Hello,

We're a young company that develops walking assistance, and we need a powered walking exoskeleton for both legs. Gait laboratories will put the first units on their test wearers next spring. We expect 20 units a year, with changes between batches. Parts and assembly should cost no more than €15,000 a unit.

Each hip must help the thigh swing with up to 44 N m in short peaks, at least 15 N m sustained, and follow at 400°/s. Rated motor power is 400 W in all. Our chargers suit lithium packs of 46.8 V nominal, and a charge should last half an hour at full power.

Wearers weigh up to 75 kg. Their hip joints lie 810 to 930 mm above the insole, and their thighs measure 370 to 480 mm round. They walk, turn and sit down, so the hips need 95° forward and 15° back, and the knees 100°. The floor, not the wearer, should carry the unit's weight. It may weigh 15 kg without shoes. A wearer standing upright must fit through a clear doorway of 850 mm.

One stop, within reach of either hand, must take the power from both hips and leave the legs free to move. Hips and knees mustn't trap fingers (ISO 13854), and the hip units must stay below 55 °C to the touch.

The units are used indoors, on dry floors and treadmills, at 10 to 25 °C. A fault mustn't end a day of trials: our technician should be able to change a whole leg on site with hand tools in 20 minutes.

Please propose the design, and how and where to have it made.

Kind regards

## Design

## What the hips and the floor load

- **Cuff force.** The cuff sits 268 mm below the hip, so 44 N m press the thigh with 44 / 0.268 = 164 N.
- **Braking is worse.** Gear losses then add to the motor's torque: 1.1 N m × 50 / 0.8 = 69 N m at the hip, or 257 N at the cuff.
- **Foot.** A 75 kg wearer on the edge of the heel, 39 mm from its middle, gives 736 N × 0.039 m = 29 N m. I take 30 N m.

Twenty units a year with changes between batches rule out tooling.

## Which joints get motors, and where they sit

| Choice | Option | Result |
|---|---|---|
| Knee | Driven | Motor, reducer and bearing alone weigh 1.29 kg a side: 2.6 kg more |
| | **Free, axis 30 mm behind the tubes** | About 150 N of own weight above the knee × 30 mm = 4.5 N m hold it straight, without motor or lock |
| Hip drive | Motor in line with the hip | Leg tubes about 390 mm from the middle; braking twists the thigh tube with 65 N m |
| | **Motor beside the hip, belt between** | Leg tubes at 288 mm; 39 N m |

The hip swings sideways on a free pin behind the wearer, and the thigh twists in a bush above the knee. The ankle pitches freely and rolls over a rubber pad, each between stops. On a straight leg the unit's weight runs through tubes, ankle and a stirrup under the shoe to the floor.

## The hip drive, from 0.5 N m to 20

The frameless 200 W motor gives 0.5 N m at 4,000 rpm and 1.1 N m at peak. A 24:48 toothed belt and a 25:1 cycloidal reducer make 50:1, at an assumed 80% efficiency.

| | Needed | Available |
|---|---|---|
| Sustained torque | 15 N m | 0.5 × 50 × 0.8 = 20 N m |
| Peak torque | 44 N m | 1.1 × 50 × 0.8 = 44 N m |
| Speed | 400°/s | 4,000 / 50 = 80 rpm = 480°/s |
| Reducer peak, braking | 69 N m | 75 N m |

A crossed-roller bearing, 50 × 80 × 13 mm, carries the leg. The cuff force acts 128 mm inboard of it and tips it with 33 N m, which so bypasses the reducer. There is no brake, because the leg must move freely without power. The rotor adds only 1.5 × 10⁻⁵ × 50² = 0.04 kg m² to the leg. Rubber buffers work over the last 10° each way, before metal stops.

## A leg that fits many wearers

Thigh and shank each telescope over 80 mm. A pin in a slot keeps the knee in line, and a split collar locks the tubes. The thigh tube is 28 × 1.4 mm. Just below the hub, braking bends it with 257 N × 198 mm = 51 N m, or 69 MPa; with the 39 N m of twist that makes about 82 MPa. A ratchet strap closes the thigh cuff.

The stirrup is 5 mm thick. Over its full width of 44 mm, 30 N m give 164 MPa. Across a pair of holes 35 mm remain: 30 N m / (35 × 5² / 6 mm³) = 206 MPa, so I choose 7075.

## Taking the reaction into the back

Both hips braking together put 138 N m on the back. A solid pelvis bar, 22 × 25 mm, joins the hips, and two rails rise from it. I size each for 74 N m, a little over half. At the upper bolt hole that gives 74 N m / (15.4 × 16² / 6 mm³) = 113 MPa.

## Twenty units a year: materials and processes

| Pieces | Material | Process and what it asks |
|---|---|---|
| Gear cases, pelvis beam, collars, cuff arms | 6061-T6 | Milled; rounded inside corners |
| Hubs, knee forks and tongues, ankle pieces, clevises, rails, stirrups | 7075-T6 | Milled; spigots are part of the piece, so nothing is welded |
| Leg tubes | 6061-T6 | Sawn from drawn tube and drilled; the inner tubes are slotted |
| Cuff bars | 6061-T6 | Laser-cut; dowel hole and slot milled in one set-up |
| Motor housings, end bells, knee covers | 6061-T6 | Turned, then milled |
| Flanges, bearing rings, pulleys | 7075-T6 | Turned, then milled |
| Shafts, roll pins, seal sleeves | Stainless 303 | Turned; the shafts then milled |
| Plates, gear covers, strap anchors | 5052-H32 | Laser-cut; only the anchors are bent |
| Cases, battery box and lid, caps, cuff shells | PA12 | Nylon powder printing; main walls from 1.6 mm up |
| Twist bushes, shank liners | Acetal | Turned; the bushes then slotted |
| Buffers, treads, grommets; pads; straps; gaskets | Rubber; foam; fabric; card | Laser-cut |

The cost aim decides against moulding. At an assumed €8,000, a mould for the battery box alone would add €400 to each of the first 20 units.

Stators, rotors, reducers, bearings, hip encoders, battery pack, buckles, plugs and shoes are bought. Job shops can make the pieces in the table, and an electronics assembler the circuit boards; I'd assemble the units in your own workshop.

## Power, stop and cables

The pack holds 46.8 V × 6 Ah = 281 Wh. Each motor has its own driver in the back unit. Braking current returns to the pack; if that is full, a resistor takes it.

The stop button sits on the left shoulder strap, before the chest. One contact opens both power relays, the other disables both drivers. Releasing the button starts nothing.

One screened cable runs to each motor and is clamped in the back case, so a pull doesn't reach the plugs on the boards. Only sensor leads go below the hip, in loops sized for the joints' travel and the longest leg. Signal leads of different kinds have different plugs on each board. The pack's lead has the only XT60 plug, which fits no other socket. With an XT30, like the motor supply leads, it would fit their sockets too and there bypass the stop's relays, and a lead cut too short to reach them is no sure guard.

## Building it, and changing a leg on site

1. Build the motors, then the gear cases with bearing, flange, reducer and belts.
2. Join knee, tubes, collars, cuff and ankle.
3. Screw rails, plates and boards to the pelvis beam, then the harness plate.
4. Pin on the drives, bolt on the legs and plug in the looms.
5. Fit battery, upper case, shoulder straps, lower case and waist belt.

A whole leg with its drive comes off after three plugs and one roll pin, which a single screw holds. The belt can be tensioned with the leg in place: the gear cover comes off by its own screws.

## Check against the brief

- **Peak torque, 44 N m:** to be tested. The motor's rating gives just 44 N m, at an assumed efficiency. If it falls short, the motor must grow.
- **Sustained torque, 15 N m:** to be tested. The rating gives 20 N m, but current folds back once the motor housing reaches 43 °C.
- **Speed, 400°/s:** to be tested on a nearly empty pack. The motor is rated at 48 V; at 46.8 V it gives 480 × 46.8 / 48 = 468°/s. At 3 V a cell, 39 V, it is 390°/s: missed, so the drives must cut off before the pack falls below 40 V.
- **400 W, 46.8 V:** met, 2 × 200 W and 13 cells × 3.6 V. Do your chargers stay within the socket's 2 A?
- **Half an hour at full power:** to be tested. At 80% electrical efficiency the energy lasts 281 / 500 h = 34 minutes.
- **Hip height, 810 to 930 mm:** met, about 790 to 950 mm.
- **Thighs, 370 to 480 mm:** to be tested on wearers. The strap adjusts by 165 mm; 110 mm are asked.
- **Wearer of 75 kg:** stirrup 206 MPa; 7075-T6 yields at about 500 MPa. Fatigue at the holes has to be worked out before release, then tested.
- **Joint travel:** met. Hips go 110° forward and 20° back before the buffers, knees 120°.
- **Weight on the floor:** met on a straight leg. Missed when the standing knees bend past about 9° (30 mm over the thigh's 385 and the shank's 372), as in sitting down and briefly in each step: free knees then leave the weight to the wearer. Driven knees could carry it, for at least 2.6 kg more and motors beyond the 400 W. Question to the buyer, before legs and back unit are released: may the wearer bear it at both times?
- **15 kg without shoes:** missed. I estimate 16.2 kg, still to be weighed. Before release, the milled pieces must lose at least 1.2 kg, and more if the scales show more; what each can spare has to be worked out against the braking and foot loads, and milling will cost more.
- **Doorway, 850 mm:** met, 765 mm over the motor caps.
- **Stop:** cutting the power is met by layout; reach, and the drag of the unpowered hips, to be tested.
- **Fingers:** to be tested. At the hip's roll joint the beam's nose turns 1 mm off its clevis and the neck stays about 25 mm away; rubber lips narrow the knee's mouth to 9 mm, which still admits a finger (ISO 13857): missed there until a sleeve covers the knee.
- **55 °C, in a room of up to 25 °C:** to be tested. Current is cut when the motor housing reaches 48 °C. Gear losses, 20% of 200 W = 40 W, heat the case beyond that sensor: its temperature, and how long full power lasts, must be calculated first.
- **Leg change in 20 minutes:** to be tested.
- **€15,000, next spring:** not costed or scheduled; prices and delivery times must be in hand before release. Printed cases, laser-cut plates, stock tube and undriven knees serve it.

To be settled before release:

- The reducer has 8% in hand when braking at peak, but none at 73% efficiency: the drivers must limit braking current.
- At its longest, the thigh's inner tube reaches only 23 mm into the outer one, beyond the collar's lower grip. Whether that holds the foot's 30 N m isn't worked out.

Trade-offs that I accept for the first batch:

- The battery lid's screw wells open on its rounded edge.
- Harness plate and pelvis beam need their edges broken by hand.

The model that follows doesn't have the lighter pieces or the knee sleeve yet.

design.py (build123d, millimetres) builds the pieces and their assembly, and ends with product, the parts list, where each made piece names the folder of its shop programs. Its other words: bodies: what moves as one, the first standing still; joins: how the copies of a body hold; joints: a tree, each at 0 in the pose drawn; stops: copies that meet at the end of a range; couples: gears, screws, belts and cables; cables: drawn only; order: each copy with the way it comes from, and how far; show: about six seconds of the product at work; bends: pressed aside as the other moves; yearly: how many are made in a year; spec: the ratings, loads, sizes and flows of such a product; drives: what moves each axis; balances: it walks, flies, swims or balances. Part 1 of 5:

FILE: design.py
"""Powered walking exoskeleton: two driven hips, free knees and ankles, back unit and harness.

The wearer faces -y and his left is +x. Pieces of a leg are drawn for the left side,
with X to the rear, Y up the leg and Z outward; the right leg is its mirror image.
"""

import math
from bisect import bisect
from collections import defaultdict
from functools import cache
from itertools import accumulate
from types import SimpleNamespace

from build123d import *


# ---------------------------------------------------------------- skeleton
ROLL_X, ROLL_Z = 195, 68                # hip roll axis, from the middle of the hips
CASE_X = 272.5                          # outer face of a gear case
TUBE_PLANE = 15.5                       # from that face to the middle of the leg tubes
THIGH, SHANK = 385, 372                 # hip to knee, knee to ankle
SETBACK = 30                            # the knee axis lies behind the tubes, so it locks under load
ANKLE_IN, ANKLE_DOWN = 40, 32           # ankle pitch axis to ankle roll axis
FOOT_HEIGHT = 44                        # ankle roll axis above the floor
TELESCOPE = -5, 75                      # of thigh and of shank: hips 790 to 950 mm above the insole, for wearers of 1.50 to 1.80 m

ROLL_IN, ROLL_OUT = 15, 25              # ranges, from the straight and upright leg
HIP_BACK, HIP_FORWARD, BUFFER_WAY = 30, 120, 10         # the last degrees of each way squeeze a buffer
TWIST_IN, TWIST_OUT = 20, 30
KNEE_BEND = 120
TOE_UP, TOE_DOWN = 25, 40
FOOT_ROLL, FOOT_CANT = 15, -9           # inward from the worn stance, in which the legs lean in over a flat sole
FOOT_SPREAD = ROLL_OUT - FOOT_CANT      # outward from it: the sole stays flat in the widest stance that the hips allow

LEFT, RIGHT = 1, -1
PELVIS_LEAN, PELVIS_DROP = 2, 2.5
STRIDE = {LEFT: SimpleNamespace(roll=7.5, hip=28, knee=40), RIGHT: SimpleNamespace(roll=11, hip=-8.5, knee=2)}

# ---------------------------------------------------------------- threads and fits
# Every screw that goes into metal is set with medium-strength thread locker.
PITCH = {2: 0.4, 3: 0.5, 4: 0.7, 5: 0.8, 6: 1}
FINE_PITCH = {6: 0.75, 12: 1}           # of the sockets
CLEAR = {2: 2.2, 3: 3.4, 4: 4.5, 5: 5.5, 6: 6.6}
SUNK_HEAD = {3: 6.72, 4: 8.96, 6: 13.44}                # ISO 10642
THREAD = {"ring": 6, "cover": 8, "clevis": 13, "hub": 11, "motor": 7.5, "bell": 7.5, "cap": 5.5, "roll pin": 12, "hub cap": 8, "cuff arm": 7.5,
          "cuff bar": 8, "cuff shell": 5.8, "knee cover": 7.5, "knee board": 6, "puller": 10, "stirrup": 7, "rail": 16, "anchor": 12, "battery": 11}      # depths, by what they hold
LEAD_IN = 0.5
GLUE_GAP = 0.15
PRESS, BEARING_PRESS = 0.02, 0.01       # seats of dowels and bushes, and of ball bearings, are so much under size
BUSH_FLANGE, END_PLAY = 1, 0.1          # wrapped steel bushes with a PTFE lining, ISO 3547
INSERT_GRIP = 0.08
SPIGOT_FLOOR = 1
SPRING_PIN = 4

# ---------------------------------------------------------------- hip gear case
CASE_DEPTH, CASE_WALL, CASE_FLOOR, CASE_EDGE, POCKET_R = 50, 2.5, 3, 3, 8
GASKET, COVER, COVER_END, COVER_LAP = 0.5, 2, 80, 3     # the cover ends under the edge of the roll clevis
MOTOR_DISTANCE, MOTOR_ANGLE, MOTOR_CLOCK = 121, 37, 55
ENCODER_DISTANCE, ENCODER_ANGLE = 99.3, 93
BELT_TRAVEL = 3                         # slots that tension the belts
SWITCH_AT, SWITCH_HOLE = (74, -25), (19.2, 12.9)        # mode switch in the left case: height, depth
SOCKET_ALONG, SOCKET_D, LOOM_ANGLE, LOOM_BOSS, PORT_Z = 0.5, 12, 228, 7, -38
LOOM_SOCKET, LOOM_NOSE, LOOM_PLUG = (6, 6), (4, 4.5), (7, 14)           # diameter and length of the small sockets, of a plug's nose and of its body
CROSS_BORE, CROSS_OD, CROSS_WIDTH = 50, 80, 13          # crossed-roller bearing 50 x 80 x 13
BOSS_D, BOSS_DEPTH, SLOT_FLOOR, BELT_WAY = 94, 22, 15, 6        # boss that carries bearing and reducer
REDUCER_D, REDUCER_FLANGE, REDUCER_PILOT, REDUCER_PCD, REDUCER_LENGTH = 66, 84, 68, 75, 16
REDUCER_RATIO, OUTPUT_D, OUTPUT_FACE, OUTPUT_THREAD, OUTPUT_SEAT, OUTPUT_HEADS, OUTPUT_DOWEL = 25, 46, -14, 8, -3, 7.5, 6      # its output is a flange
INPUT_D, INPUT_KEY, MOTOR_KEY, MOTOR_KEY_Z, KEY_PLAY = 9, (3, 10, 1.8), (2, 14, 1.2), -38.3, 0.2       # keys DIN 6885: width, length, depth in the shaft
RING_D, RING_HEIGHT, RING_PCD, RING_GAP = 95, 5.5, 87, 0.15             # it clears the case, so it clamps the bearing
SEAL_BORE, SEAL_OD, SEAL_WIDTH = 55, 63, 5
LUG_D, LUG_BACK, LUG_EDGE, RING_DOWEL, RING_DOWEL_DEPTH = 92, 12, 4, 3, 5       # lugs of the hip stops; the angle that backs a buffer
BUFFER_R, BUFFER_ARC, BUFFER_HEIGHT = (32, 42), 31, 10  # 90 Shore A; it takes about 4 J before the arm meets the lug
FLANGE_FACE, FLANGE_PILOT, FLANGE_BORE, FLANGE_PCD, FLANGE_DOWEL, PILOT_HEIGHT = 6.5, 25, 20, 38, 5, 2.5

# HTD belts of 3 mm pitch
BELT_PITCH, BELT_BACK, GROOVE_D, GROOVE_SINK = 3, 1.2, 2, 0.2
MOTOR_TEETH, REDUCER_TEETH, FLANGE_TEETH, ENCODER_TEETH = 24, 48, 64, 32
DRIVE_BELT_Z, DRIVE_BELT_WIDTH, ENCODER_BELT_Z, ENCODER_BELT_WIDTH = -48.6, 9, -19.8, 4
SHAFT_D, SHAFT_FLAT, SET_FLAT, SHAFT_END = 8, 0.5, 7, -49.4
MOTOR_SET_Z, REDUCER_SET_Z, ENCODER_SET_Z, SET_THREAD, PULLEY_HUBS, PULLEY_HOLE = -34.3, -43.7, -24.5, 8, (20, 18), 10
ENCODER_D, ENCODER_HEIGHT, ENCODER_SHAFT, ENCODER_EARS, ENCODER_FLANGE, ENCODER_CLOCK, ENCODER_PORT_Z = 24, 22, 6, 17, 32, 65, 16

# motor
MOTOR_D, MOTOR_LENGTH, MOTOR_WAIST, NOSE_D, NOSE_LENGTH, MOTOR_PCD, WAIST, NOSE_BORE = 64, 78, 58, 30, 30, 46, (16, 56), 19
STATOR_D, STATOR_BORE, STATOR_FROM, STATOR_TO, ROTOR_D, ROTOR_BORE = 52, 28, 14, 60, 27, 12
LEAD_Z, BELL_LEAD_R, BELL_LEAD_HOLE, BELL_PCD, BELL_TOP = 66.5, 18.5, 6, 58, 82
# The socket's flange is screwed to a flat, low enough for the cap to pass over it. The plug's fluted sleeve stands 14 mm out of the cap, and is home in four turns.
MOTOR_SOCKET, MOTOR_BOSS, MOTOR_NOSE, MOTOR_CABLE_PLUG = (12, 8), (15, 5), (12, 4.5), (15, 22, 32)     # diameters and lengths; of the plug, its sleeve and all of it
SOCKET_FLAT, SOCKET_FLANGE, SOCKET_SCREW, CAP_NOTCH = 29, (25, 2), 10, 25
HOUSING_RECESS = (34, 4)                                # diameter and floor
MOTOR_BEARING, FRONT_BEARING_Z, REAR_BEARING_Z, REAR_FLOAT = 22, -27.4, 76, 0.4         # 608; the front one locates the shaft
CIRCLIP_GROOVE = (23, 1.1)                              # DIN 472, 22 x 1
SHAFT_TOP, MOTOR_BOARD_Z = 86, 88.7
MAGNET_D, MAGNET_HEIGHT, MAGNET_SINK = 6, 2.5, 2
SENSOR_BOARD_D, SENSOR_HOLES, BOARD = 23, 8.5, 1.6
CAP_D, CAP_LENGTH, CAP_SHOULDER, CAP_TIP, CAP_WALL, CAP_SCREW_Z, SPOUT_D, SPOUT_R = 76, 110, 80, 26, 2, 8, 23, 42

# hip hub
HUB_CAP_D, HUB_CROWN, HUB_RIM, HUB_GAP, HUB_WALL = 100, 33, 6, 1.5, 1.6
HUB_D, HUB_TOP, ARM_WIDTH, ARM_TOP, ARM_FROM, NECK_FROM = 56, 17, 20, 24, 21, 64

# ---------------------------------------------------------------- leg tubes, measured from the joint above
THIGH_D, THIGH_WALL, THIGH_FROM, THIGH_COLLAR = 28, 1.4, 70, 200
SLIDER_D, SLIDER_WALL, THIGH_SLIDER_FROM, SHANK_SLIDER_TO = 25, 2, 102, 321
SHANK_D, SHANK_WALL, SHANK_COLLAR, LINER_D, LINER_WALL, LINER_PLAY = 32, 2, 216, 27.8, 1.3, 0.4
HUB_SPIGOT, TONGUE_SPIGOT, ANKLE_SPIGOT, SPIGOT_BORE = 26, 40, 20, {"hub": 18, "tongue": 12, "ankle": 20}
COLLAR_HEIGHT, COLLAR_WALL, COLLAR_SLIT, EAR_WIDTH, PINCH_OFFSET, PINCH_Y = 24, 4, 2, 18, 5.5, 6
COLLAR_PLAY, PINCH_SEAT, ARM_FOOT = 0.05, 10.4, 6
GUIDE_PIN, GUIDE_SLOT, COLLAR_PAD, ARM_SCREWS, ARM_SCREW_Y, ARM_KEY = 4, 4.2, 25, 8, 3, 4
TWIST_D, TWIST_LENGTH, TWIST_FLANGE, TWIST_SEAT, TWIST_PIN, TWIST_PIN_Y, TWIST_PLAY = 17, 48, 2, 21.4, 5, 14, 0.2
DRIFT_HOLE = 3.2                        # a punch drives the twist pin out through it
HUB_PIN_AT, TIE_THIGH, TIE_SLIDER, TIE_SHANK, TIE_ANKLE, TIE_ANGLE, LOOM_D = 78, 135, 328, 122, 331, 55, 3.5

# thigh cuff
CUFF_AT, CUFF_TILT, CUFF_R, CUFF_WALL, CUFF_PAD = (-5, -268, -150), 8, 73, 3, 8
CUFF_FLARE = 4                          # shell and pad lean out toward the top, as a thigh widens
CUFF_MIDDLE, CUFF_SPAN, CUFF_BOTTOM, CUFF_END_TOP, CUFF_TOP, PAD_MARGIN = 45, 62, -37, 40, 80, 4
BAR_WIDTH, BAR_THICK, BAR_GAP, BAR_SPAN, BAR_TAB, BAR_SCREW_R, BAR_SCREW_X = 9, 6, 52, 58, 103, 88, 7.5
BAR_DOWEL, BAR_DOWEL_R, BAR_DOWEL_DEPTH = 3, 96, 5
BAR_SLOT = 3.5, 3.05                    # one dowel locates a bar; the other clocks it, in a slot that points at the first
BAR_ROOT, BAR_BLEND = 15, 9             # a bar deepens with its bending toward the tab, and has holes only at its ends
CUFF_SCREW_ANGLES, CUFF_ARM_WIDTH, THIGH_STRAP, BUCKLE_ANGLE, BUCKLE_HALF = (-50, 50), 26, 50, 225, 21
# Angles from the ratchet, first over the inside of the thigh. The toothed strap takes in 90 mm or lets out 75: thighs of 350 to 510 mm.
STRAP_FROM, TOOTHED_SPAN, TOOTHED_WIDTH, STRAP_TEETH = 112, (-68, 148), 20, (4, 0.8)      # pitch of the teeth in degrees, and their depth
STRAP_TONGUE, STRAP_TONGUE_FROM = 32, 27                # the webbing runs on under the toothed strap, and slides beneath the ratchet as that takes in
THIGH_PAD, THIGH_PAD_WIDTH, THIGH_PAD_FROM = 6, 58, 252     # over the front of the thigh: 164 N at peak torque press with 19 kPa

# knee
FORK_R, FORK_TOP, FORK_WIDTH, FORK_SLOT, FORK_CEILING, FORK_FRONT, FORK_CHIN, FORK_EDGE = 45, 22, 40, 19, 14.5, 41.5, 14, 3
KNEE_SHAFT, KNEE_BEARING, KNEE_BEARING_WIDTH, KNEE_SPAN = 12, 28, 8, 18                  # 6001; between the two bearings
FAR_BEARING, FAR_BEARING_WIDTH, KNEE_RELIEF = 24, 6, (20, 2)    # 6901: it passes the near seat untouched
GUARD_R, GUARD_SPAN, GUARD_THICK, GUARD_PLAY = 39.5, (200, 370), 5, 0.5                  # lips narrow the fork's mouth to 9 mm, too little for a finger
TONGUE_SET_ANGLE, TONGUE_BOSS = -33, KNEE_SPAN - 0.04
TONGUE_R, TONGUE_THICK, TONGUE_TOP, TONGUE_FRONT, TONGUE_END, TONGUE_NECK, KNEE_PAD = 13, 16, 12, 35.5, 42, 45, (11, 4)
KNEE_COVER_D, KNEE_COVER_HEIGHT, KNEE_COVER_PCD, KNEE_BOARD_Z, KNEE_COVER_CLOCK = 42, 10, 34.4, -19.7, -120     # its socket faces rearward and down

# ankle and foot
EYE_WIDTH, EYE_FLATS, EYE_SHOULDER = 22, 22, 25
ANKLE_BUSH, ANKLE_BUSH_LENGTH, ANKLE_FLANGE = 10, 9.5, 15
ANKLE_STOP_R, ANKLE_STOP_PIN, ANKLE_STOP_DEPTH = 12.5, 6, 4
BOLT_D, BOLT_SHOULDER, BOLT_THREAD, BOLT_HEAD = 8, 30, 11, (13, 5.5)    # ISO 7379
LINK_WIDTH, LINK_THICK, LINK_TOP, LINK_EYE, LINK_FOOT, LINK_TOE = 20, 17, 18.5, 10, 12, 8
HEEL_PLAY, HEEL_LUG, HEEL_BACK, HEEL_FRONT, HEEL_BOTTOM, HEEL_TOP, HEEL_SCREWS = 0.25, 11, 16, 14, 21, 10, (16, (3, -14))
ROLL_PAD = (14, 12, 6)
STIRRUP, STIRRUP_BLEND, STIRRUP_WIDTH, STIRRUP_REACH, STIRRUP_BOTTOM, SOLE_SCREWS = 5, 3.2, 44, 94, 39, (12, (44, 82))
TEE_NUT = (5.5, 12, 18, 1)              # barrel and flange: diameter and length of each
SHOE_LENGTH, SHOE_HEEL, SHOE_IN, SOLE, INSOLE, HEEL_BREAST = 282, 80, 65, 28, 3, 112
SHOE_LINING, SHOE_COLLAR, SHOE_SEAM, TOE_CAP, WELT = 2.5, 84, (1.2, 0.7), 208, 21       # the seam's width and depth
INSOLE_TAIL, INSOLE_TAIL_AT, INSOLE_CLIP = (10, 0.4), 51, (10, 5, 14)                   # a film up the shoe's side, and the clip on its collar
AMPLIFIER, AMPLIFIER_AT = (20, 55, 12), 276

# ---------------------------------------------------------------- pelvis and back
BEAM_Y, BEAM_THICK, BEAM_TOP, BEAM_FLOOR = 119, 25, 215, 2.5
# A solid bar runs from eye to eye and takes the hips' torque in torsion. Two posts on it carry the rails, and two arms the strap anchors.
BEAM_BAR, BEAM_KNEE, BEAM_ARM, BEAM_ARM_X = 22, (88, 130), 16, 132
ROLL_PIN, ROLL_BUSH, ROLL_BUSH_LENGTH, ROLL_FLANGE, CLEVIS_BASE = 12, 14, 12, 20, 18
# The beam's round nose turns 1 mm off the clevis, and its neck stays a finger's gap away (ISO 13854). The stop is a dowel in a notch that the clevis covers.
ROLL_NOSE, FINGER_GAP, ROLL_DOWEL, ROLL_DOWEL_R, ROLL_DOWEL_PLAY = 17, 25, 6, 13.5, 0.2
CLEVIS_LUG, CLEVIS_HALF, CLEVIS_NOSE, CLEVIS_ROUND = 12, 14, 12, 8
CLEVIS_DOWEL, CLEVIS_DOWEL_DEPTH, KEY_HOLE = 4, 5, 7    # through the holes a hexagon key reaches the motor's screws
ROLL_HEAD, ROLL_KEY, ROLL_KEY_R, ROLL_KEY_DEPTH = (24, 3), 3, 9, 7      # a dowel keeps the pin from turning
RAIL_X, RAIL_DEPTH, RAIL_FROM, RAIL_TO, RAIL_BOLTS, RAIL_POST = 40, 16, 120, 684, (134, 184), (20, 12)     # the beam's post behind a rail: width at foot and top
# A rail widens with the bending that it carries: 74 N m at the upper bolt give 113 MPa.
RAIL_WIDTH, RAIL_WIDE, RAIL_FOOT, RAIL_TIP, RAIL_TIP_FROM = 22, (176, 250), 14, 10, 480
PLATE = 2
BACK_WIDTH, BACK_WALL, BACK_CORNER, BACK_SCREW_X, BACK_SCREW_INSET = 200, 2, 10, 88, 15
LOWER_FROM, LOWER_TO, LOWER_DEPTHS, LOWER_SCREWS = 240, 494, (44, 46, 52, 62), (262, 372, 484)
UPPER_FROM, UPPER_TO, UPPER_DEPTHS, UPPER_SCREWS = 543, 688, (70, 70, 66, 57), (560, 676)
UPPER_SEAM, UPPER_END_SEAM, UPPER_SIDE_SEAMS = (1.6, 0.6), 13, (9, 38)                                 # width and depth; from each end; heights on the flanks
BACK_ENTRY, BACK_LINK, BACK_EXIT, MOTOR_EXIT_Z = (70, 30), (110, 13), (22, 17), 378                    # windows for the leads
CABLE_CLAMP, CLAMP_X, CLAMP_SCREW, CLAMP_RIB = (10, 26), 88, 8.5, (1.6, 0.6)                           # its ribs' width, and how far they bite
GROMMET_THICK, GROMMET_GRIP, SPINE_GROMMET_Z = 6, 0.85, 210                                            # their holes are so much of a lead's size
MOTOR_CABLE, PHASE_LEAD, ENCODER_LEAD, TRUNK_LEAD, LINK_LEAD, BUS_LEAD, PACK_CORE, SWITCH_LEAD = 8, 6, 3, 5, 4, 5, 3.6, 3       # diameters
ENTRY_HEIGHT, LINK_HEIGHT, EXIT_HEIGHT, ENCODER_LANE, TRUNK_LANE, STOP_LANE, CAN_LANE = 24, 7, 9, 11, 21, 30, 45      # where they pass
BATTERY_BOX, BATTERY_Z, BATTERY_LID, BATTERY_WALL, BATTERY_CORNER = (270, 134, 72), 152, 14, 2.4, 12
BATTERY_SCREWS, BATTERY_LUG = [(BEAM_KNEE[0], 109), (RAIL_X, 204)], 14                  # in lugs below the beam's bar and in its posts
LID_SCREWS, PACK, PACK_Y, PACK_SEAT = (127, 59), (243, 80, 38), -12, 8
CHARGE_SOCKET_AT, MAIN_SWITCH_AT, DRAINS = (42, 14), (-80, 46), (85, 8)
BATTERY_PORT, BATTERY_PORT_AT, PORT_HEIGHT = (42, 13), (-11, 3), 4                      # size, place, and the leads' height in it
PACK_RIBS, PACK_PAD, PAD_SQUEEZE, PACK_PLUG, PACK_PLUG_Z = (-100, -35, 35, 100), (210, 69, 6), 0.3, (22, 16, 8), 7
THERMAL_PAD, THERMAL_PAD_AT = (46, 26, 5), (-14, -5)    # under the transistors, squeezed by a fifth
STANDOFF, BOARD_INSET, PLUG_PITCH = 6, 4, 16
SIGNAL_PIN_ROW, HEAVY_PIN_ROW, FUSE_AT = 7, 12.5, (17, -14)
CONTROLLER, CONTROLLER_Z = (140, 70), 630
DRIVER, DRIVER_X, DRIVER_Z, DRIVER_PLUGS = (76, 70), 42, 440, (-21, -1, 19)
POWER, POWER_Z, POWER_SIDE_X = (150, 76), 308, 22
RESISTOR, RESISTOR_Z, RESISTOR_HOLES, RESISTOR_TAGS = (27, 14, 15), 377, (9.15, 9.9), 25    # brake resistor, cooled by the lower plate
THERMAL_SWITCH = 20, 7.5, 3.6           # on the resistor's back
SIGNAL_PLUG, ENCODER_PLUG, POWER_PLUG, MOTOR_PLUG, PLUG_OVERHANG = (14, 11, 5), (18, 11, 5), (13, 17, 7), (15, 17, 7), 2
CAN_PLUG, HIP_PLUG, LINK_PLUG, SWITCH_PLUG = (10, 11, 5), (12, 11, 5), (16, 11, 5), (17.5, 13, 6)       # JST PH of 4, 5 and 7 poles, and JST XH of 6
PACK_LEAD_PLUG = 17, 24, 9              # XT60

# harness
HARNESS_Y = BEAM_Y - RAIL_DEPTH - PLATE
HARNESS_HALF, HARNESS_FROM, HARNESS_NECK, YOKE_HALF, YOKE, HARNESS_SCREWS = 75, 205, 52, 100, (380, 598), (394, 545, 655)
HARNESS_WINDOWS = (275, 383), (405, 534), (556, 668)
WEBBING, BELT_WIDTH, BELT_Z, BELT_SCREWS, BELT_START = 2, 50, 238, (226, 250), 4
BELT_LEFT = (("go", 82), ("bend", 90, 68), ("go", 55), ("bend", 55, 88), ("go", 65), ("bend", 35, 88), ("go", 58), ("bend", 45, 88), ("go", 41))      # as far as the buckle's bar
BELT_RIGHT, BELT_CORNER = (("go", 98), ("bend", 90, 68)), ("bend", 45, 38)
BELT_TAIL, BELT_TIP, BELT_BUCKLE = 22, (18, 0.5), (66, 8, 3.5)                  # the buckle takes in 220 mm: waists of 750 to 1000 mm
SEWN, LAP_GAP, BAR_R, LOOP_SLOPE, BAR_TO_LIP = 75, 0.1, 3, 40, 9.5              # ends are turned round a bar and box-stitched over so much
HIP_PAD, HIP_PAD_WIDTH, HIP_PAD_DROP, HIP_PAD_FROM, HIP_PAD_TIP = 8, 94, 19, 70, 45
BACK_PADS = {"Lumbar pad": (330, 150, 116, 3), "Shoulder pad": (470, 90, 132, 1)}       # height, width, length, vents
BACK_PAD = 20
SHOULDER_X, SHOULDER_WIDTH, SHOULDER_THICK, SHOULDER_SCREWS = 72, 50, 4, (10, 17)
# Shoulders lie 430 to 560 mm above the hips. A strap is screwed to the row next below them, by whichever of its four pairs of holes
# leaves the adjuster room to pull it tight: with the side strap it is 500 to 910 mm long. It is drawn on the top row, by its first pair.
ROW_PITCH = 60
SHOULDER_ROWS = tuple(396 + ROW_PITCH * k for k in range(4))
SHOULDER = (("go", 36), ("bend", 180, 100), ("go", 20), ("turn", -37.5, 90), ("go", 50), ("bend", 90, 31.7, -59.5), ("go", 57))      # as far as the adjuster's top bar
SIDE_STRAP_BOLT, SIDE_STRAP_END, SIDE_STRAP_TAIL, ADJUSTER_BARS = 205.7, 18, 100, 15    # the adjuster takes in 160 mm or lets out 70
STOP_HOUSING, STOP_STEP, STOP_LEAD_Z, STOP_BODY = (36, 46, 26), 4, 10, 18       # on the left strap, before the chest, where either hand strikes it
ANCHOR_AT, ANCHOR_TILT, ANCHOR, ANCHOR_WIDTH, ANCHOR_BOLT, ANCHOR_SCREWS = (195, 178), 7, 5, 30, 57, (50, 68)
WING_AT, WING_SLOPE, WING_LENGTH, WING_WIDTH, LADDER = (68, 330), 38, 199, 38, (52, 50, 7)


# ================================================================ modelling helpers
BASE, HANG = (Align.CENTER, Align.CENTER, Align.MIN), (Align.CENTER, Align.CENTER, Align.MAX)
sin, cos, tan = (lambda a, f=f: f(math.radians(a)) for f in (math.sin, math.cos, math.tan))


def polar(r, angle, about=(0, 0)):
    return about[0] + r * cos(angle), about[1] + r * sin(angle)


def circle_of(d, count, start=0):
    return [polar(d / 2, start + 360 * k / count) for k in range(count)]


def corners(x, y):
    return [(i * x, j * y) for i in (1, -1) for j in (1, -1)]


def facing(at, normal):
    """The place of a hole's mouth or a screw's head, Z out of the work."""
    return Plane(at, z_dir=normal).location


def on(z, points, way=1):
    return [facing((*p, z), (0, 0, way)) for p in points]


def drill(mouths, d, depth):
    with Locations(*mouths):
        Cylinder(d / 2, depth, align=HANG, mode=Mode.SUBTRACT)


def tap(mouths, size, depth):
    """A blind thread; its core hole goes three pitches further."""
    drill(mouths, size, depth)
    drill(mouths, size - PITCH[size], depth + 3 * PITCH[size])


def countersink(mouths, outer, inner):
    with Locations(*mouths):
        Cone(inner / 2, outer / 2, (outer - inner) / 2, align=HANG, mode=Mode.SUBTRACT)


def seat(mouths, d, depth):
    """A fitting bore with its lead-in."""
    drill(mouths, d, depth)
    countersink(mouths, d + 2 * LEAD_IN, d)


def half_section(*points):
    """Half of a turned section from (diameter, z) corners; a third number chamfers that corner."""
    path = []
    for before, here, after in zip(points[-1:] + points[:-1], points, points[1:] + points[:1]):
        a, b, c = (Vector(p[0] / 2, 0, p[1]) for p in (before, here, after))
        path += [b + (n - b).normalized() * here[2] for n in (a, c)] if len(here) > 2 else [b]
    return Face(Wire.make_polygon(path))


def sleeve(outer, inner, z0, z1, edge=0.3):
    return half_section((inner, z0, edge), (outer, z0, edge), (outer, z1, edge), (inner, z1, edge))


def turned(*points):
    with BuildPart() as part:
        revolve(points[0] if isinstance(points[0], Face) else half_section(*points), Axis.Z)
    return part.part


def tangent_angle(a, b):
    """Direction of the outward normal on the line that runs anticlockwise from circle a to circle b."""
    dx, dy = b[0] - a[0], b[1] - a[1]
    return math.degrees(math.atan2(dy, dx) - math.acos((a[2] - b[2]) / math.hypot(dx, dy)))


def hull(circles, grow=0):
    """The outline round circles (x, y, radius), listed anticlockwise."""
    edges = []
    for before, here, after in zip(circles[-1:] + circles[:-1], circles, circles[1:] + circles[:1]):
        start, end = tangent_angle(before, here), tangent_angle(here, after)
        edges.append(Edge.make_three_point_arc(*(polar(here[2] + grow, start + (end - start) % 360 * k / 2, here) for k in range(3))))
        edges.append(Edge.make_line(polar(here[2] + grow, end, here), polar(after[2] + grow, end, after)))
    return Face(Wire(edges))


def disc(x, y, r):
    return Face(Wire.make_circle(r, Plane((x, y, 0))))


def outline(*points):
    return Face(Wire.make_polygon([(*p, 0) for p in points]))


def pocket(cutter_path, bosses, radius):
    """What a cutter of this radius clears when its centre stays within cutter_path and off the bosses."""
    room = max(cutter_path.cut(*(disc(x, y, r + radius) for x, y, r in bosses)).faces(), key=lambda f: f.area) if bosses else cutter_path
    return Face(room.outer_wire().offset_2d(radius))


def shrunk(face, by):
    return Face(face.outer_wire().offset_2d(-by))


def mirrored(shape, plane=Plane.YZ):
    with BuildPart() as part:
        add(shape)
        mirror(about=plane, mode=Mode.REPLACE)
    return part.part


# ---------------------------------------------------------------- webbing
def band_pivot(step, thick):
    return step[2] + thick if step[1] > 0 else -step[2]


def band_move(step, thick, share=1):
    """One step along a band that runs along X on Z = 0: go straight, bend up or down (askew), or turn in its plane."""
    if step[0] == "go":
        return Pos(step[1], 0, 0)
    angle, radius, skew = step[1] * share, step[2], (*step, 0)[3]
    if step[0] == "turn":
        radius = math.copysign(radius, angle)
        return Pos(0, radius, 0) * Rot(0, 0, angle) * Pos(0, -radius, 0)
    creep, pivot = -tan(skew) * (radius + thick / 2) * math.radians(abs(angle)), band_pivot(step, thick)
    return Rot(0, 0, skew) * Pos(0, creep, pivot) * Rot(0, -angle, 0) * Pos(0, 0, -pivot) * Rot(0, 0, -skew)


def band_frames(steps, thick):
    return list(accumulate(steps, lambda frame, step: frame * band_move(step, thick), initial=Location()))


def band_flat(steps, k, width, tip=0):
    """Corners of the straight step k, between the bends on either side."""
    back, front = (tan((*steps[i], 0)[3]) if 0 <= i < len(steps) and steps[i][0] == "bend" else 0 for i in (k - 1, k + 1))
    half, length, cut = width / 2, steps[k][1], tip * (k == len(steps) - 1)
    nose = [(length - cut, -half), (length, cut - half)] if cut else [(length + half * front, -half)]
    return [(half * back, -half), *nose, (length - half * front, half), (-half * back, half)]


def band(steps, width, thick, holes=(), tip=0):
    with BuildPart() as part:
        for k, (frame, step) in enumerate(zip(band_frames(steps, thick), steps)):
            skew = (*step, 0, 0)[3]
            across = Rot(0, 0, skew) * Plane.YZ.location * Pos(0, thick / 2) * Face.make_rect(width / cos(skew), thick)
            if step[0] == "go":
                extrude(frame * outline(*band_flat(steps, k, width, tip)), thick, dir=Plane(frame).z_dir)
            elif step[0] == "turn":
                revolve(frame * across, Axis((0, math.copysign(step[2], step[1]), 0), (0, 0, step[1])).located(frame), abs(step[1]))
            elif skew:
                loft([frame * band_move(step, thick, i / 12) * across for i in range(13)])
            else:
                revolve(frame * across, Axis((0, 0, band_pivot(step, thick)), (0, -step[1], 0)).located(frame), abs(step[1]))
        for k, x, y, d in holes:
            kind, size, *radius = steps[k]
            along = band_move(steps[k], thick, x / math.radians(size) / (radius[0] + thick / 2)) if kind == "bend" else Pos(x, 0, 0)
            drill([band_frames(steps, thick)[k] * along * Pos(0, y, 1.5 * thick)], d, 2 * thick)
    return part.part


def turned_back(thick, radius, ease):
    """The steps that take a band down round a bar and lay it back on itself, and how far behind the bar they end."""
    run = ((radius + thick) * (1 + cos(LOOP_SLOPE)) - ease * (1 - cos(LOOP_SLOPE)) - 2 * thick - LAP_GAP) / sin(LOOP_SLOPE)
    return (("bend", -180 - LOOP_SLOPE, radius), ("go", run), ("bend", LOOP_SLOPE, ease)), (radius + thick + ease) * sin(LOOP_SLOPE) + run * cos(LOOP_SLOPE)


# ---------------------------------------------------------------- flowing bodies
def cross_section(x, y0, y1, z0, z1, n):
    """An arch across X at x, y0 to y1 wide on z0, z1 high. n: 2 an ellipse, 3 full, 6 nearly square."""
    y, half, high = (y0 + y1) / 2, (y1 - y0) / 2, z1 - z0
    turns = [k * math.pi / 400 for k in range(401)]
    fine = [Vector(x, y + half * math.copysign(abs(math.cos(t)) ** (2 / n), math.cos(t)), z0 + high * (math.sin(t) ** (2 / n) if 0 < k < 400 else 0)) for k, t in enumerate(turns)]
    run = [0, *accumulate((b - a).length for a, b in zip(fine, fine[1:]))]
    spots = [(bisect(run, s := run[-1] * k / 16) - 1, s) for k in range(1, 16)]
    points = [fine[0], *(fine[i] + (fine[i + 1] - fine[i]) * ((s - run[i]) / (run[i + 1] - run[i])) for i, s in spots), fine[-1]]
    arch = Edge.make_spline(points, [Vector(0, 0, way * run[-1] / 16) for way in (1, -1)], parameters=list(range(17)), scale=False)
    return Wire([arch, Edge.make_line((x, y0, z0), (x, y1, z0))])


def evened(rows, count):
    """Rows at even steps, on curves that pass through the given ones and never overshoot them."""
    steps = [math.hypot(b[0] - a[0], max(abs(v - u) for u, v in zip(a[1:5], b[1:5]))) for a, b in zip(rows, rows[1:])]
    rates = [[(v - u) / h for u, v in zip(a, b)] for a, b, h in zip(rows, rows[1:], steps)]
    slopes = [rates[0], *([2 * p * q / (p + q) if p * q > 0 else 0 for p, q in zip(a, b)] for a, b in zip(rates, rates[1:])), rates[-1]]
    out = []
    for i in range(count):
        s, k = i * sum(steps) / (count - 1), 0
        while k < len(steps) - 1 and s > steps[k]:
            s, k = s - steps[k], k + 1
        t, h = s / steps[k], steps[k]
        out.append([(1 + 2 * t) * (1 - t) ** 2 * a + t * (1 - t) ** 2 * h * p + t * t * (3 - 2 * t) * b + t * t * (t - 1) * h * q for a, b, p, q in zip(rows[k], rows[k + 1], slopes[k], slopes[k + 1])])
    return out


def flowing(rows, count=24):
    """A smooth solid along X through rows (x, y0, y1, z0, z1, n)."""
    return Solid.make_loft([cross_section(*r) for r in evened(rows, count)])


# ================================================================ sizes that follow
def tip_d(teeth):
    """Outside diameter of an HTD 3M pulley: the pitch line runs 0.38 above the teeth."""
    return round(teeth * BELT_PITCH / math.pi - 0.76, 2)


def cut_grooves(teeth, z0, z1):
    with BuildSketch(Plane.XY.offset(z0)) as grooves:
        with PolarLocations(tip_d(teeth) / 2 - GROOVE_SINK + 1, teeth):
            SlotCenterToCenter(2, GROOVE_D)
    extrude(grooves.sketch, z1 - z0, mode=Mode.SUBTRACT)


def on_wall(a, b, along, inset):
    normal = tangent_angle(a, b)
    start, end = polar(a[2] - inset, normal, a), polar(b[2] - inset, normal, b)
    return tuple(u + (v - u) * along for u, v in zip(start, end))


MOTOR_AT, ENCODER_AT = polar(MOTOR_DISTANCE, MOTOR_ANGLE), polar(ENCODER_DISTANCE, ENCODER_ANGLE)
CASE = HIP_END, MOTOR_END, FRONT_END = (-5, 1, 55), (*MOTOR_AT, 46), (-24, 87, 36)      # the three corners of a gear case
COVER_INSET, CLEVIS_INSET = 4, 7
COVER_SCREWS = [polar(HIP_END[2] - COVER_INSET, a, HIP_END) for a in (196, 262)] + [
    on_wall(HIP_END, MOTOR_END, 0.2, COVER_INSET), on_wall(MOTOR_END, FRONT_END, 0.5, COVER_INSET),
    polar(FRONT_END[2] - COVER_INSET, 135, FRONT_END), on_wall(FRONT_END, HIP_END, 0.55, COVER_INSET)]
CLEVIS_BOLTS = [on_wall(HIP_END, MOTOR_END, 0.75, CLEVIS_INSET)] + [polar(MOTOR_END[2] - CLEVIS_INSET, a, MOTOR_END) for a in (-35, 42, 105)]
CLEVIS_DOWELS = [on_wall(HIP_END, MOTOR_END, 0.93, COVER_INSET + 0.5), polar(MOTOR_END[2] - COVER_INSET - 0.5, 74, MOTOR_END)]
CASE_INNER = -CASE_DEPTH - GASKET - COVER
CLEVIS_ROOF = CASE_INNER - 0.1
SOCKET = facing((*on_wall(HIP_END, MOTOR_END, SOCKET_ALONG, 0), PORT_Z), (*polar(1, tangent_angle(HIP_END, MOTOR_END)), 0))
LOOM_PORT = facing((*polar(HIP_END[2], LOOM_ANGLE, HIP_END), PORT_Z), (*polar(1, LOOM_ANGLE), 0))
CASE_BOSSES = [*((*p, COVER_INSET) for p in COVER_SCREWS), *((*p, CLEVIS_INSET - 0.5) for p in CLEVIS_BOLTS), *((*p, COVER_INSET + 0.5) for p in CLEVIS_DOWELS),
               (*polar(HIP_END[2], LOOM_ANGLE, HIP_END), LOOM_BOSS)]
MODE_SWITCH = Plane((HIP_END[0] - HIP_END[2], *SWITCH_AT), x_dir=(0, 0, 1), z_dir=(-1, 0, 0)).location
MOTOR = Pos(*MOTOR_AT) * Rot(0, 0, MOTOR_CLOCK - 90)
ENCODER = Pos(*ENCODER_AT) * Rot(0, 0, ENCODER_CLOCK - 90)
ENCODER_SCREWS, ENCODER_PORT = circle_of(2 * ENCODER_EARS, 2, 90), facing((0, ENCODER_D / 2, ENCODER_PORT_Z), (0, 1, 0))
RING = Rot(0, 0, (HIP_BACK - HIP_FORWARD) / 2)
REDUCER_TIE = Pos(0, 0, 4.5 - BOSS_DEPTH - REDUCER_LENGTH) * Rot(0, 0, ENCODER_ANGLE + 90)
MOTOR_SCREWS, BELL_SCREWS = circle_of(MOTOR_PCD, 3, 75), circle_of(BELL_PCD, 3, 30)
CAP_SCREWS = [facing((*polar(CAP_D / 2 - CAP_WALL, a), CAP_SCREW_Z), (*polar(1, a), 0)) for a in (30, 150, 270)]
CAP_TAPS = [p * Pos(0, 0, MOTOR_D / 2 - CAP_D / 2 + CAP_WALL) for p in CAP_SCREWS]
LEAD_PORT, BELL_PORT = Plane((0, SOCKET_FLAT, LEAD_Z), x_dir=(1, 0, 0), z_dir=(0, 1, 0)).location, Pos(0, BELL_LEAD_R, BELL_TOP)
SOCKET_SCREWS = [(-SOCKET_SCREW, 0), (SOCKET_SCREW, 0)]
SOCKET_TAPS = [LEAD_PORT * Pos(*p) for p in SOCKET_SCREWS]
KEY_HOLES = [tuple((MOTOR * Pos(*p)).position)[:2] for p in MOTOR_SCREWS[::2]]       # the third screw lies under the cover
REDUCER_SCREWS = circle_of(REDUCER_PCD, 6, ENCODER_ANGLE - 30)
RING_SCREWS, RING_DOWELS = [polar(RING_PCD / 2, a) for a in (50, 130, 198, 246, 294, 342)], circle_of(RING_PCD, 2, 90)      # uneven, so the stops fit one way only
HUB_SCREWS, HUB_DOWEL = circle_of(FLANGE_PCD, 6), (0, FLANGE_PCD / 2)
OUTPUT_SCREWS = circle_of(FLANGE_PCD, 6, 90)[1:]
RING_TAPS, RING_SEATS = ([tuple((RING * Pos(*p)).position)[:2] for p in places] for places in (RING_SCREWS, RING_DOWELS))
FLANGE_RIM, ENCODER_RIM = (ENCODER_BELT_Z - 0.2, -CROSS_WIDTH - 1.5), (ENCODER_BELT_Z - 0.7, ENCODER_BELT_Z + ENCODER_BELT_WIDTH + 0.5)    # teeth from, to
MOTOR_RIM, REDUCER_RIM = (SHAFT_END, DRIVE_BELT_Z + DRIVE_BELT_WIDTH + 0.1), (DRIVE_BELT_Z - 0.1, DRIVE_BELT_Z + DRIVE_BELT_WIDTH + 0.8)
PULLEY_HOLES = circle_of(27, 6, 90)[1:]
ENCODER_WHEELS = [(0, 0, tip_d(FLANGE_TEETH) / 2), (*ENCODER_AT, tip_d(ENCODER_TEETH) / 2)]
BELT_WAYS = [[on_wall(*wheels, along, 0) for along in ends] for wheels, ends in ((ENCODER_WHEELS, (0.04, 0.42)), (ENCODER_WHEELS[::-1], (0.96, 0.58)))]     # through the boss
STOP_HALF = (HIP_BACK + HIP_FORWARD) / 2
ARM_AT_STOP = Rot(0, 0, 270 + STOP_HALF) * Pos(0, ARM_WIDTH / 2)                 # in the ring: X runs along the flank of the hub's arm, Y into the lug
ARM_AT_BUFFER = Rot(0, 0, -BUFFER_WAY) * ARM_AT_STOP
BUFFER_END = 270 + STOP_HALF - BUFFER_WAY + math.degrees(math.asin(ARM_WIDTH / sum(BUFFER_R))) + BUFFER_ARC
SENSOR_SCREWS, KNEE_COVER_SCREWS = [(-SENSOR_HOLES, 0), (SENSOR_HOLES, 0)], circle_of(KNEE_COVER_PCD, 3, 30)

SLIDER_BORE = SLIDER_D - 2 * SLIDER_WALL
LINER_LENGTH = (SHANK - EYE_SHOULDER - ANKLE_SPIGOT - SHANK_COLLAR - LINER_PLAY) / 2
THIGH_SLIDER_TO = THIGH - FORK_TOP - TWIST_FLANGE
TWIST_MIDDLE, TWIST_HALF = (TWIST_OUT - TWIST_IN) / 2, (TWIST_OUT + TWIST_IN) / 2
TWIST_END = TWIST_HALF - math.degrees(0.1 / (TWIST_SEAT / 2))
TWIST_ENDS = [facing((*polar(SLIDER_D / 2, a), THIGH - FORK_TOP - TWIST_PIN_Y - THIGH_SLIDER_FROM), (*polar(1, a), 0)) for a in (90 - TWIST_END, 90 + TWIST_END)]      # the pin lies flat in them
TWIST_SLOT = TWIST_SEAT * sin(TWIST_END + math.degrees(math.asin((TWIST_PIN + 0.2) / TWIST_SEAT)))
TWIST_PIN_AT = facing((-SETBACK, FORK_TOP + TWIST_PIN_Y, 0), (sin(TWIST_MIDDLE), 0, -cos(TWIST_MIDDLE)))
TONGUE_HEEL = -(FORK_CEILING + TONGUE_END * cos(KNEE_BEND)) / sin(KNEE_BEND)     # this corner meets the fork at full bend
KNEE_PORT = facing((0, KNEE_COVER_D / 2, -(FORK_WIDTH + KNEE_COVER_HEIGHT) / 2), (0, 1, 0))
KNEE_ENDS = -KNEE_SPAN / 2 - KNEE_BEARING_WIDTH, KNEE_SPAN / 2 + FAR_BEARING_WIDTH
TONGUE_WAIST = FORK_SLOT - 2 * (GUARD_THICK + GUARD_PLAY)
TONGUE_SET_SCREW = facing((*polar(TONGUE_R, TONGUE_SET_ANGLE), 0), (*polar(1, TONGUE_SET_ANGLE), 0))
KNEE_COVER_FLOOR = 2 - FORK_WIDTH / 2 - KNEE_COVER_HEIGHT
AMPLIFIER_PORTS = [facing((0, way * AMPLIFIER[1] / 2, -(SHANK_D + AMPLIFIER[2]) / 2), (0, way, 0)) for way in (1, -1)]
KNEE_PAD_X = KNEE_PAD[0] / 2 + 1.5 - TONGUE_FRONT
LINK_FACE = EYE_WIDTH / 2 + BUSH_FLANGE + END_PLAY
LINK_PILOT = BOLT_SHOULDER - 2 * LINK_FACE                                      # the bolt's shoulder sits so deep in the link, and spares its thread the bending
HEEL_FLOOR = LINK_EYE * cos(FOOT_ROLL) + LINK_FOOT * sin(FOOT_ROLL)             # the link's foot meets it at full roll
HEEL_HALF = LINK_WIDTH / 2 + HEEL_PLAY + HEEL_LUG
HEEL_BOLT_X = BOLT_SHOULDER - LINK_WIDTH / 2 - HEEL_PLAY
HEEL_HOLES = [(i * HEEL_SCREWS[0], y) for i in (1, -1) for y in HEEL_SCREWS[1]]
SOLE_HOLES = [(i * SOLE_SCREWS[0], z) for i in (1, -1) for z in SOLE_SCREWS[1]]
HEEL_SEAT, TEE_NUTS = FOOT_HEIGHT - STIRRUP_BOTTOM + STIRRUP, [(SHOE_HEEL + x, SHOE_IN - z) for x, z in SOLE_HOLES]
CUFF = Pos(*CUFF_AT) * Rot(-CUFF_TILT, 0, 0) * Plane((0, 0, 0), x_dir=(0, 0, 1), z_dir=(0, 1, 0)).location      # X outward, Y rear, Z up
BAR_LEVELS = (BAR_GAP + BAR_THICK) / 2, -(BAR_GAP + BAR_THICK) / 2
FLARE_Z = BAR_GAP / 2 + BAR_THICK
FLARED = Pos(CUFF_R - CUFF_WALL, 0, FLARE_Z) * Rot(0, CUFF_FLARE, 0) * Pos(CUFF_WALL - CUFF_R, 0, -FLARE_Z)
BAR_SCREWS, BAR_DOWELS = ([(r, i * BAR_SCREW_X - CUFF_AT[0]) for i in (1, -1)] for r in (BAR_SCREW_R, BAR_DOWEL_R))
CUFF_ON_COLLAR = Pos(0, THIGH_COLLAR, 0) * CUFF
ARM_TAPS, ARM_DOWELS = ([CUFF_ON_COLLAR * p for way in (1, -1) for p in on(way * BAR_GAP / 2, places, way)] for places in (BAR_SCREWS, BAR_DOWELS))
ARM_KEYS = list(zip(on(-COLLAR_PAD, [(0, PINCH_Y), (0, -PINCH_Y)]), (ARM_FOOT + 2, ARM_KEY + 1)))       # for the collar's two dowels: mouth, depth
TUBE_KEY = facing((0, THIGH_D / 2, THIGH_COLLAR - PINCH_Y - THIGH_FROM), (0, 1, 0))
SLIDER_DRIFT = facing((0, -SLIDER_D / 2, THIGH - FORK_TOP - TWIST_PIN_Y - THIGH_SLIDER_FROM), (0, -1, 0))
BUSH_DRIFT = facing((0, -TWIST_SEAT / 2 - 0.1, TWIST_PIN_Y), (0, -1, 0))

CLEVIS_AXIS = ROLL_X - CASE_X
CLEVIS_LUGS = BEAM_Y - BUSH_FLANGE - END_PLAY - CLEVIS_LUG, BEAM_Y + BEAM_THICK + BUSH_FLANGE + END_PLAY
ROLL_PIN_LENGTH = CLEVIS_LUGS[1] + CLEVIS_LUG - CLEVIS_LUGS[0]
ROLL_MOUTH = facing((CLEVIS_LUGS[1] + CLEVIS_LUG, ROLL_Z, CLEVIS_AXIS), (1, 0, 0))
ROLL_KEY_AT, ROLL_DOWEL_AT = Pos(0, ROLL_KEY_R, 0) * ROLL_MOUTH, Pos(0, 0, ROLL_DOWEL_R) * ROLL_MOUTH
ANCHOR_FRAME = Pos(ANCHOR_AT[0], BEAM_Y, ANCHOR_AT[1]) * Rot(0, -ANCHOR_TILT, 0)
ANCHOR_HOLES = [polar(-d, ANCHOR_TILT, ANCHOR_AT) for d in ANCHOR_SCREWS]


def both(points):
    return [(i * x, y) for x, y in points for i in (1, -1)]

def board_holes(size, at=(0, 0)):
    return [(at[0] + x, at[1] + y) for x, y in corners(size[0] / 2 - BOARD_INSET, size[1] / 2 - BOARD_INSET)]


def case_holes(low, high):
    return both([(BACK_SCREW_X, low + BACK_SCREW_INSET), (BACK_SCREW_X, high - BACK_SCREW_INSET)])


DRIVERS = [(-s * DRIVER_X, DRIVER_Z) for s in (LEFT, RIGHT)]
LOWER_STANDOFFS = board_holes(POWER, (0, POWER_Z)) + [p for at in DRIVERS for p in board_holes(DRIVER, at)]
UPPER_STANDOFFS = board_holes(CONTROLLER, (0, CONTROLLER_Z))
RAIL_TAPS = [(0, z) for z in sorted((*LOWER_SCREWS, *UPPER_SCREWS, *BELT_SCREWS, *HARNESS_SCREWS))]
SHOULDER_HOLES = [(SHOULDER_X + i * SHOULDER_SCREWS[1], z) for i in (1, -1) for z in SHOULDER_ROWS]
STOP_PORT = facing((STOP_HOUSING[0] / 2, 0, STOP_LEAD_Z), (1, 0, 0))
RESISTOR_SCREWS = [(i * RESISTOR_HOLES[0], RESISTOR_Z + i * RESISTOR_HOLES[1]) for i in (1, -1)]
CLAMP_SCREWS = both([(CLAMP_X, MOTOR_EXIT_Z + i * CLAMP_SCREW) for i in (1, -1)])
ENTRY_LEADS = [(-2.5, PACK_CORE), (2.5, PACK_CORE), (2.5 - POWER_SIDE_X, SWITCH_LEAD), (-2.5 - POWER_SIDE_X, SWITCH_LEAD)]      # place and diameter
SPINE_LEADS = both([(ENCODER_LANE, ENCODER_LEAD), (TRUNK_LANE, TRUNK_LEAD)])
LINK_LEADS = [(0, LINK_LEAD), *both([(CAN_LANE, LINK_LEAD)])]

# plugs on the boards: reference -> piece, place along the edge, edge (1 top, -1 bottom)
# On a board, each kind of signal lead has a pole count of its own; the lead of main switch and charger, which carries the pack's voltage, has another series.
# The brake resistor's socket is female, so that its lead and the bus leads can't change places.
# The pack's lead has the only XT60, so that it can't feed the motor bus past the relays.
PLUG_SIZES = {"CAN plug": CAN_PLUG, "Hip plug": HIP_PLUG, "Signal plug": SIGNAL_PLUG, "Link plug": LINK_PLUG, "Encoder plug": ENCODER_PLUG,
              "Switch plug": SWITCH_PLUG, "Power plug": POWER_PLUG, "Brake plug": POWER_PLUG, "Motor plug": MOTOR_PLUG, "Pack lead plug": PACK_LEAD_PLUG}
HEAVY_PINS = {**dict.fromkeys(("Power plug", "Brake plug"), (-2.5, 2.5)), "Motor plug": (-3.5, 0, 3.5), "Pack lead plug": (-3.6, 3.6)}  # XT30, MR30 and XT60
CONTROLLER_PLUGS = {f"J{k + 1}": (piece, (k - 3) * PLUG_PITCH, -1)
                    for k, piece in enumerate(("CAN plug", "Signal plug", "Hip plug", "Link plug", "Hip plug", "Signal plug", "CAN plug"))}
DRIVER_SOCKETS = {"J1": ("Power plug", DRIVER_PLUGS[1], -1), "J2": ("Motor plug", DRIVER_PLUGS[0], -1), "J3": ("Encoder plug", DRIVER_PLUGS[2], -1), "J4": ("CAN plug", 0, 1)}
POWER_PLUGS = {"J1": ("Pack lead plug", 0, -1), "J2": ("Power plug", DRIVER_PLUGS[1] - DRIVER_X, 1), "J3": ("Power plug", DRIVER_PLUGS[1] + DRIVER_X, 1),
               "J4": ("Link plug", POWER_SIDE_X, 1), "J5": ("Switch plug", -POWER_SIDE_X, -1), "J6": ("Signal plug", -POWER_SIDE_X, 1), "J7": ("Brake plug", 0, 1)}


def plug_place(size, plug):
    """The middle of a plug on its board; its cable leaves along its Y."""
    piece, x, edge = plug
    return Pos(x, edge * (size[1] / 2 + PLUG_OVERHANG - PLUG_SIZES[piece][1] / 2), BOARD) * Rot(0, 0, 90 - 90 * edge)


# ================================================================ hip drive
def case_room(*more):
    return pocket(hull(CASE, -CASE_WALL - POCKET_R), [*CASE_BOSSES, *more], POCKET_R)


def behind(x):
    return Pos(x + 100, 50) * Face.make_rect(200, 300)


def make_gear_case(side):
    with BuildPart() as case:
        extrude(hull(CASE), CASE_DEPTH, dir=(0, 0, -1))
        fillet(case.edges().group_by(Axis.Z)[-1], CASE_EDGE)
        # inside
        extrude(Pos(0, 0, -CASE_DEPTH) * case_room(), CASE_DEPTH - BOSS_DEPTH, dir=(0, 0, 1), mode=Mode.SUBTRACT)
        extrude(Pos(0, 0, -BOSS_DEPTH) * case_room((0, 0, BOSS_D / 2)), BOSS_DEPTH - CASE_FLOOR, dir=(0, 0, 1), mode=Mode.SUBTRACT)
        for start, end in BELT_WAYS:
            extrude(Pos(0, 0, -BOSS_DEPTH) * hull([(*start, BELT_WAY / 2), (*end, BELT_WAY / 2)]), BOSS_DEPTH - SLOT_FLOOR, dir=(0, 0, 1), mode=Mode.SUBTRACT)
        seat(on(0, [(0, 0)]), CROSS_OD, CROSS_WIDTH)
        seat(on(-BOSS_DEPTH, [(0, 0)], -1), REDUCER_PILOT, BOSS_DEPTH)
        drill(on(-BOSS_DEPTH, REDUCER_SCREWS, -1), 4, BOSS_DEPTH - CROSS_WIDTH)
        tap(on(0, RING_TAPS), 3, THREAD["ring"])
        drill(on(0, RING_SEATS), RING_DOWEL - PRESS, RING_DOWEL_DEPTH)
        with BuildSketch():
            with Locations(MOTOR_AT):
                SlotCenterToCenter(BELT_TRAVEL, NOSE_D + 0.2, rotation=MOTOR_ANGLE)
            with Locations(*[(MOTOR * Pos(*p)).position for p in MOTOR_SCREWS]):
                SlotCenterToCenter(BELT_TRAVEL, CLEAR[4], rotation=MOTOR_ANGLE)
            with Locations(ENCODER_AT):
                SlotCenterToCenter(BELT_TRAVEL / 2, ENCODER_D + 0.4, rotation=90)
            with Locations(*[(ENCODER * Pos(*p)).position for p in ENCODER_SCREWS]):
                SlotCenterToCenter(BELT_TRAVEL / 2, CLEAR[3], rotation=90)
        extrude(amount=-CASE_FLOOR, mode=Mode.SUBTRACT)
        tap(on(-CASE_DEPTH, COVER_SCREWS, -1), 3, THREAD["cover"])
        tap(on(-CASE_DEPTH, CLEVIS_BOLTS, -1), 6, THREAD["clevis"])
        drill(on(-CASE_DEPTH, CLEVIS_DOWELS, -1), CLEVIS_DOWEL - PRESS, CLEVIS_DOWEL_DEPTH + 1)
        drill([SOCKET], SOCKET_D + 0.2, 2 * CASE_WALL)
        drill([LOOM_PORT], LOOM_SOCKET[0], LOOM_BOSS + 1)
        if side == LEFT:
            with BuildSketch(Plane(MODE_SWITCH)):
                Rectangle(*SWITCH_HOLE)
                with Locations(*corners(SWITCH_HOLE[0] / 2 - 0.9, SWITCH_HOLE[1] / 2 - 0.9)):  # corner reliefs under the bezel
                    Circle(1.3)
            extrude(amount=-CASE_WALL, mode=Mode.SUBTRACT)
    return case.part if side == LEFT else mirrored(case.part)


def make_left_gear_case():
    return make_gear_case(LEFT)


def make_right_gear_case():
    return make_gear_case(RIGHT)


def make_gear_cover():
    with BuildPart() as cover:
        with BuildSketch():
            add(hull(CASE))
            add(behind(COVER_END - 0.3), mode=Mode.SUBTRACT)
        extrude(amount=COVER / 2, both=True)
        drill(on(COVER / 2, COVER_SCREWS), CLEAR[3], COVER)
    return cover.part


def make_cover_gasket():  # gasket paper at its fitted thickness
    bosses = [(*p, COVER_INSET + 1) for p in COVER_SCREWS]
    with BuildPart() as gasket:
        with BuildSketch():
            add(hull(CASE))
            add([pocket(hull(CASE, -3.5 - POCKET_R), bosses, POCKET_R), behind(COVER_END - 0.3)], mode=Mode.SUBTRACT)
        extrude(amount=GASKET / 2, both=True)
        drill(on(GASKET / 2, COVER_SCREWS), CLEAR[3], GASKET)
    return gasket.part


def beyond_arm(flank):
    return flank * outline((0, 0), (RING_D, 0), (RING_D, RING_D), (0, RING_D))


def make_bearing_ring(milled=True):  # clamps the output bearing, and holds the seal and the hip stops
    (inner, outer), top = BUFFER_R, RING_HEIGHT + BUFFER_HEIGHT
    with BuildPart() as ring:
        revolve(half_section((SEAL_OD, 0.5, 0.3), (REDUCER_PILOT, 0.5), (REDUCER_PILOT, 0), (CROSS_OD - 1, 0), (CROSS_OD - 1, RING_GAP), (RING_D, RING_GAP, 0.3), (RING_D, RING_HEIGHT, LEAD_IN),
                             (LUG_D, RING_HEIGHT), (LUG_D, top, LUG_EDGE), (2 * inner, top), (2 * inner, RING_HEIGHT), (SEAL_OD, RING_HEIGHT - LEAD_IN)), Axis.Z)
        if milled:
            with BuildSketch(mode=Mode.PRIVATE) as lugs:  # each backs a buffer and walls it in; the wall's end is the hard stop
                add(arc_face(inner - 1, RING_D / 2, 270, BUFFER_END + LUG_BACK))
                add(beyond_arm(ARM_AT_STOP), mode=Mode.INTERSECT)
                add(arc_face(inner - 2, outer, 270, BUFFER_END), mode=Mode.SUBTRACT)
                fillet(vertices().sort_by_distance((*polar(outer, BUFFER_END), 0))[0], 2.2)
                mirror(about=Plane.YZ)
            with BuildSketch(Plane.XY.offset(RING_HEIGHT)):
                Circle(RING_D / 2)
                add(lugs.sketch, mode=Mode.SUBTRACT)
            extrude(amount=BUFFER_HEIGHT, mode=Mode.SUBTRACT)
            drill(on(RING_HEIGHT, RING_SCREWS), CLEAR[3], RING_HEIGHT)
            countersink(on(RING_HEIGHT, RING_SCREWS), SUNK_HEAD[3], CLEAR[3])
            drill(on(RING_HEIGHT, RING_DOWELS), RING_DOWEL + PRESS, RING_HEIGHT)
    return ring.part


def make_stop_pad():
    with BuildPart() as pad:
        with BuildSketch():
            add(arc_face(BUFFER_R[0] + 0.2, BUFFER_R[1], 270, BUFFER_END))
            add(beyond_arm(ARM_AT_BUFFER), mode=Mode.INTERSECT)
            fillet(vertices().sort_by_distance((*polar(BUFFER_R[1], BUFFER_END), 0))[0], 2.5)
        extrude(amount=BUFFER_HEIGHT / 2, both=True)
    return pad.part


def make_output_flange(milled=True):  # its rim is the pulley of the encoder belt
    (back, teeth_from), rim, journal = FLANGE_RIM, tip_d(FLANGE_TEETH), CROSS_BORE + BEARING_PRESS
    with BuildPart() as flange:
        revolve(half_section((FLANGE_BORE, OUTPUT_FACE), (OUTPUT_D, OUTPUT_FACE), (OUTPUT_D, back, LEAD_IN), (rim, back), (rim, teeth_from), (56, teeth_from), (56, -CROSS_WIDTH), (journal, -CROSS_WIDTH),
                             (journal, FLANGE_FACE, LEAD_IN), (FLANGE_PILOT - 0.02, FLANGE_FACE), (FLANGE_PILOT - 0.02, FLANGE_FACE + PILOT_HEIGHT, LEAD_IN), (FLANGE_BORE, FLANGE_FACE + PILOT_HEIGHT)), Axis.Z)
        if milled:
            cut_grooves(FLANGE_TEETH, back, teeth_from)
            tap(on(FLANGE_FACE, HUB_SCREWS), 5, THREAD["hub"])
            drill(on(FLANGE_FACE, [HUB_DOWEL]), FLANGE_DOWEL - PRESS, FLANGE_FACE - OUTPUT_FACE)  # one dowel joins reducer, flange and hub
            drill(on(FLANGE_FACE, OUTPUT_SCREWS), OUTPUT_HEADS, FLANGE_FACE - OUTPUT_SEAT)
            drill(on(OUTPUT_SEAT, OUTPUT_SCREWS), CLEAR[4], OUTPUT_SEAT - OUTPUT_FACE)
    return flange.part


def make_seal_sleeve():  # bonded on, it holds the inner ring against the flange's shoulder
    return turned(sleeve(SEAL_BORE, CROSS_BORE + 0.05, 0, FLANGE_FACE - 0.2, 0.4))


def key_top(d, key):
    return d / 2 + key[0] - key[2]
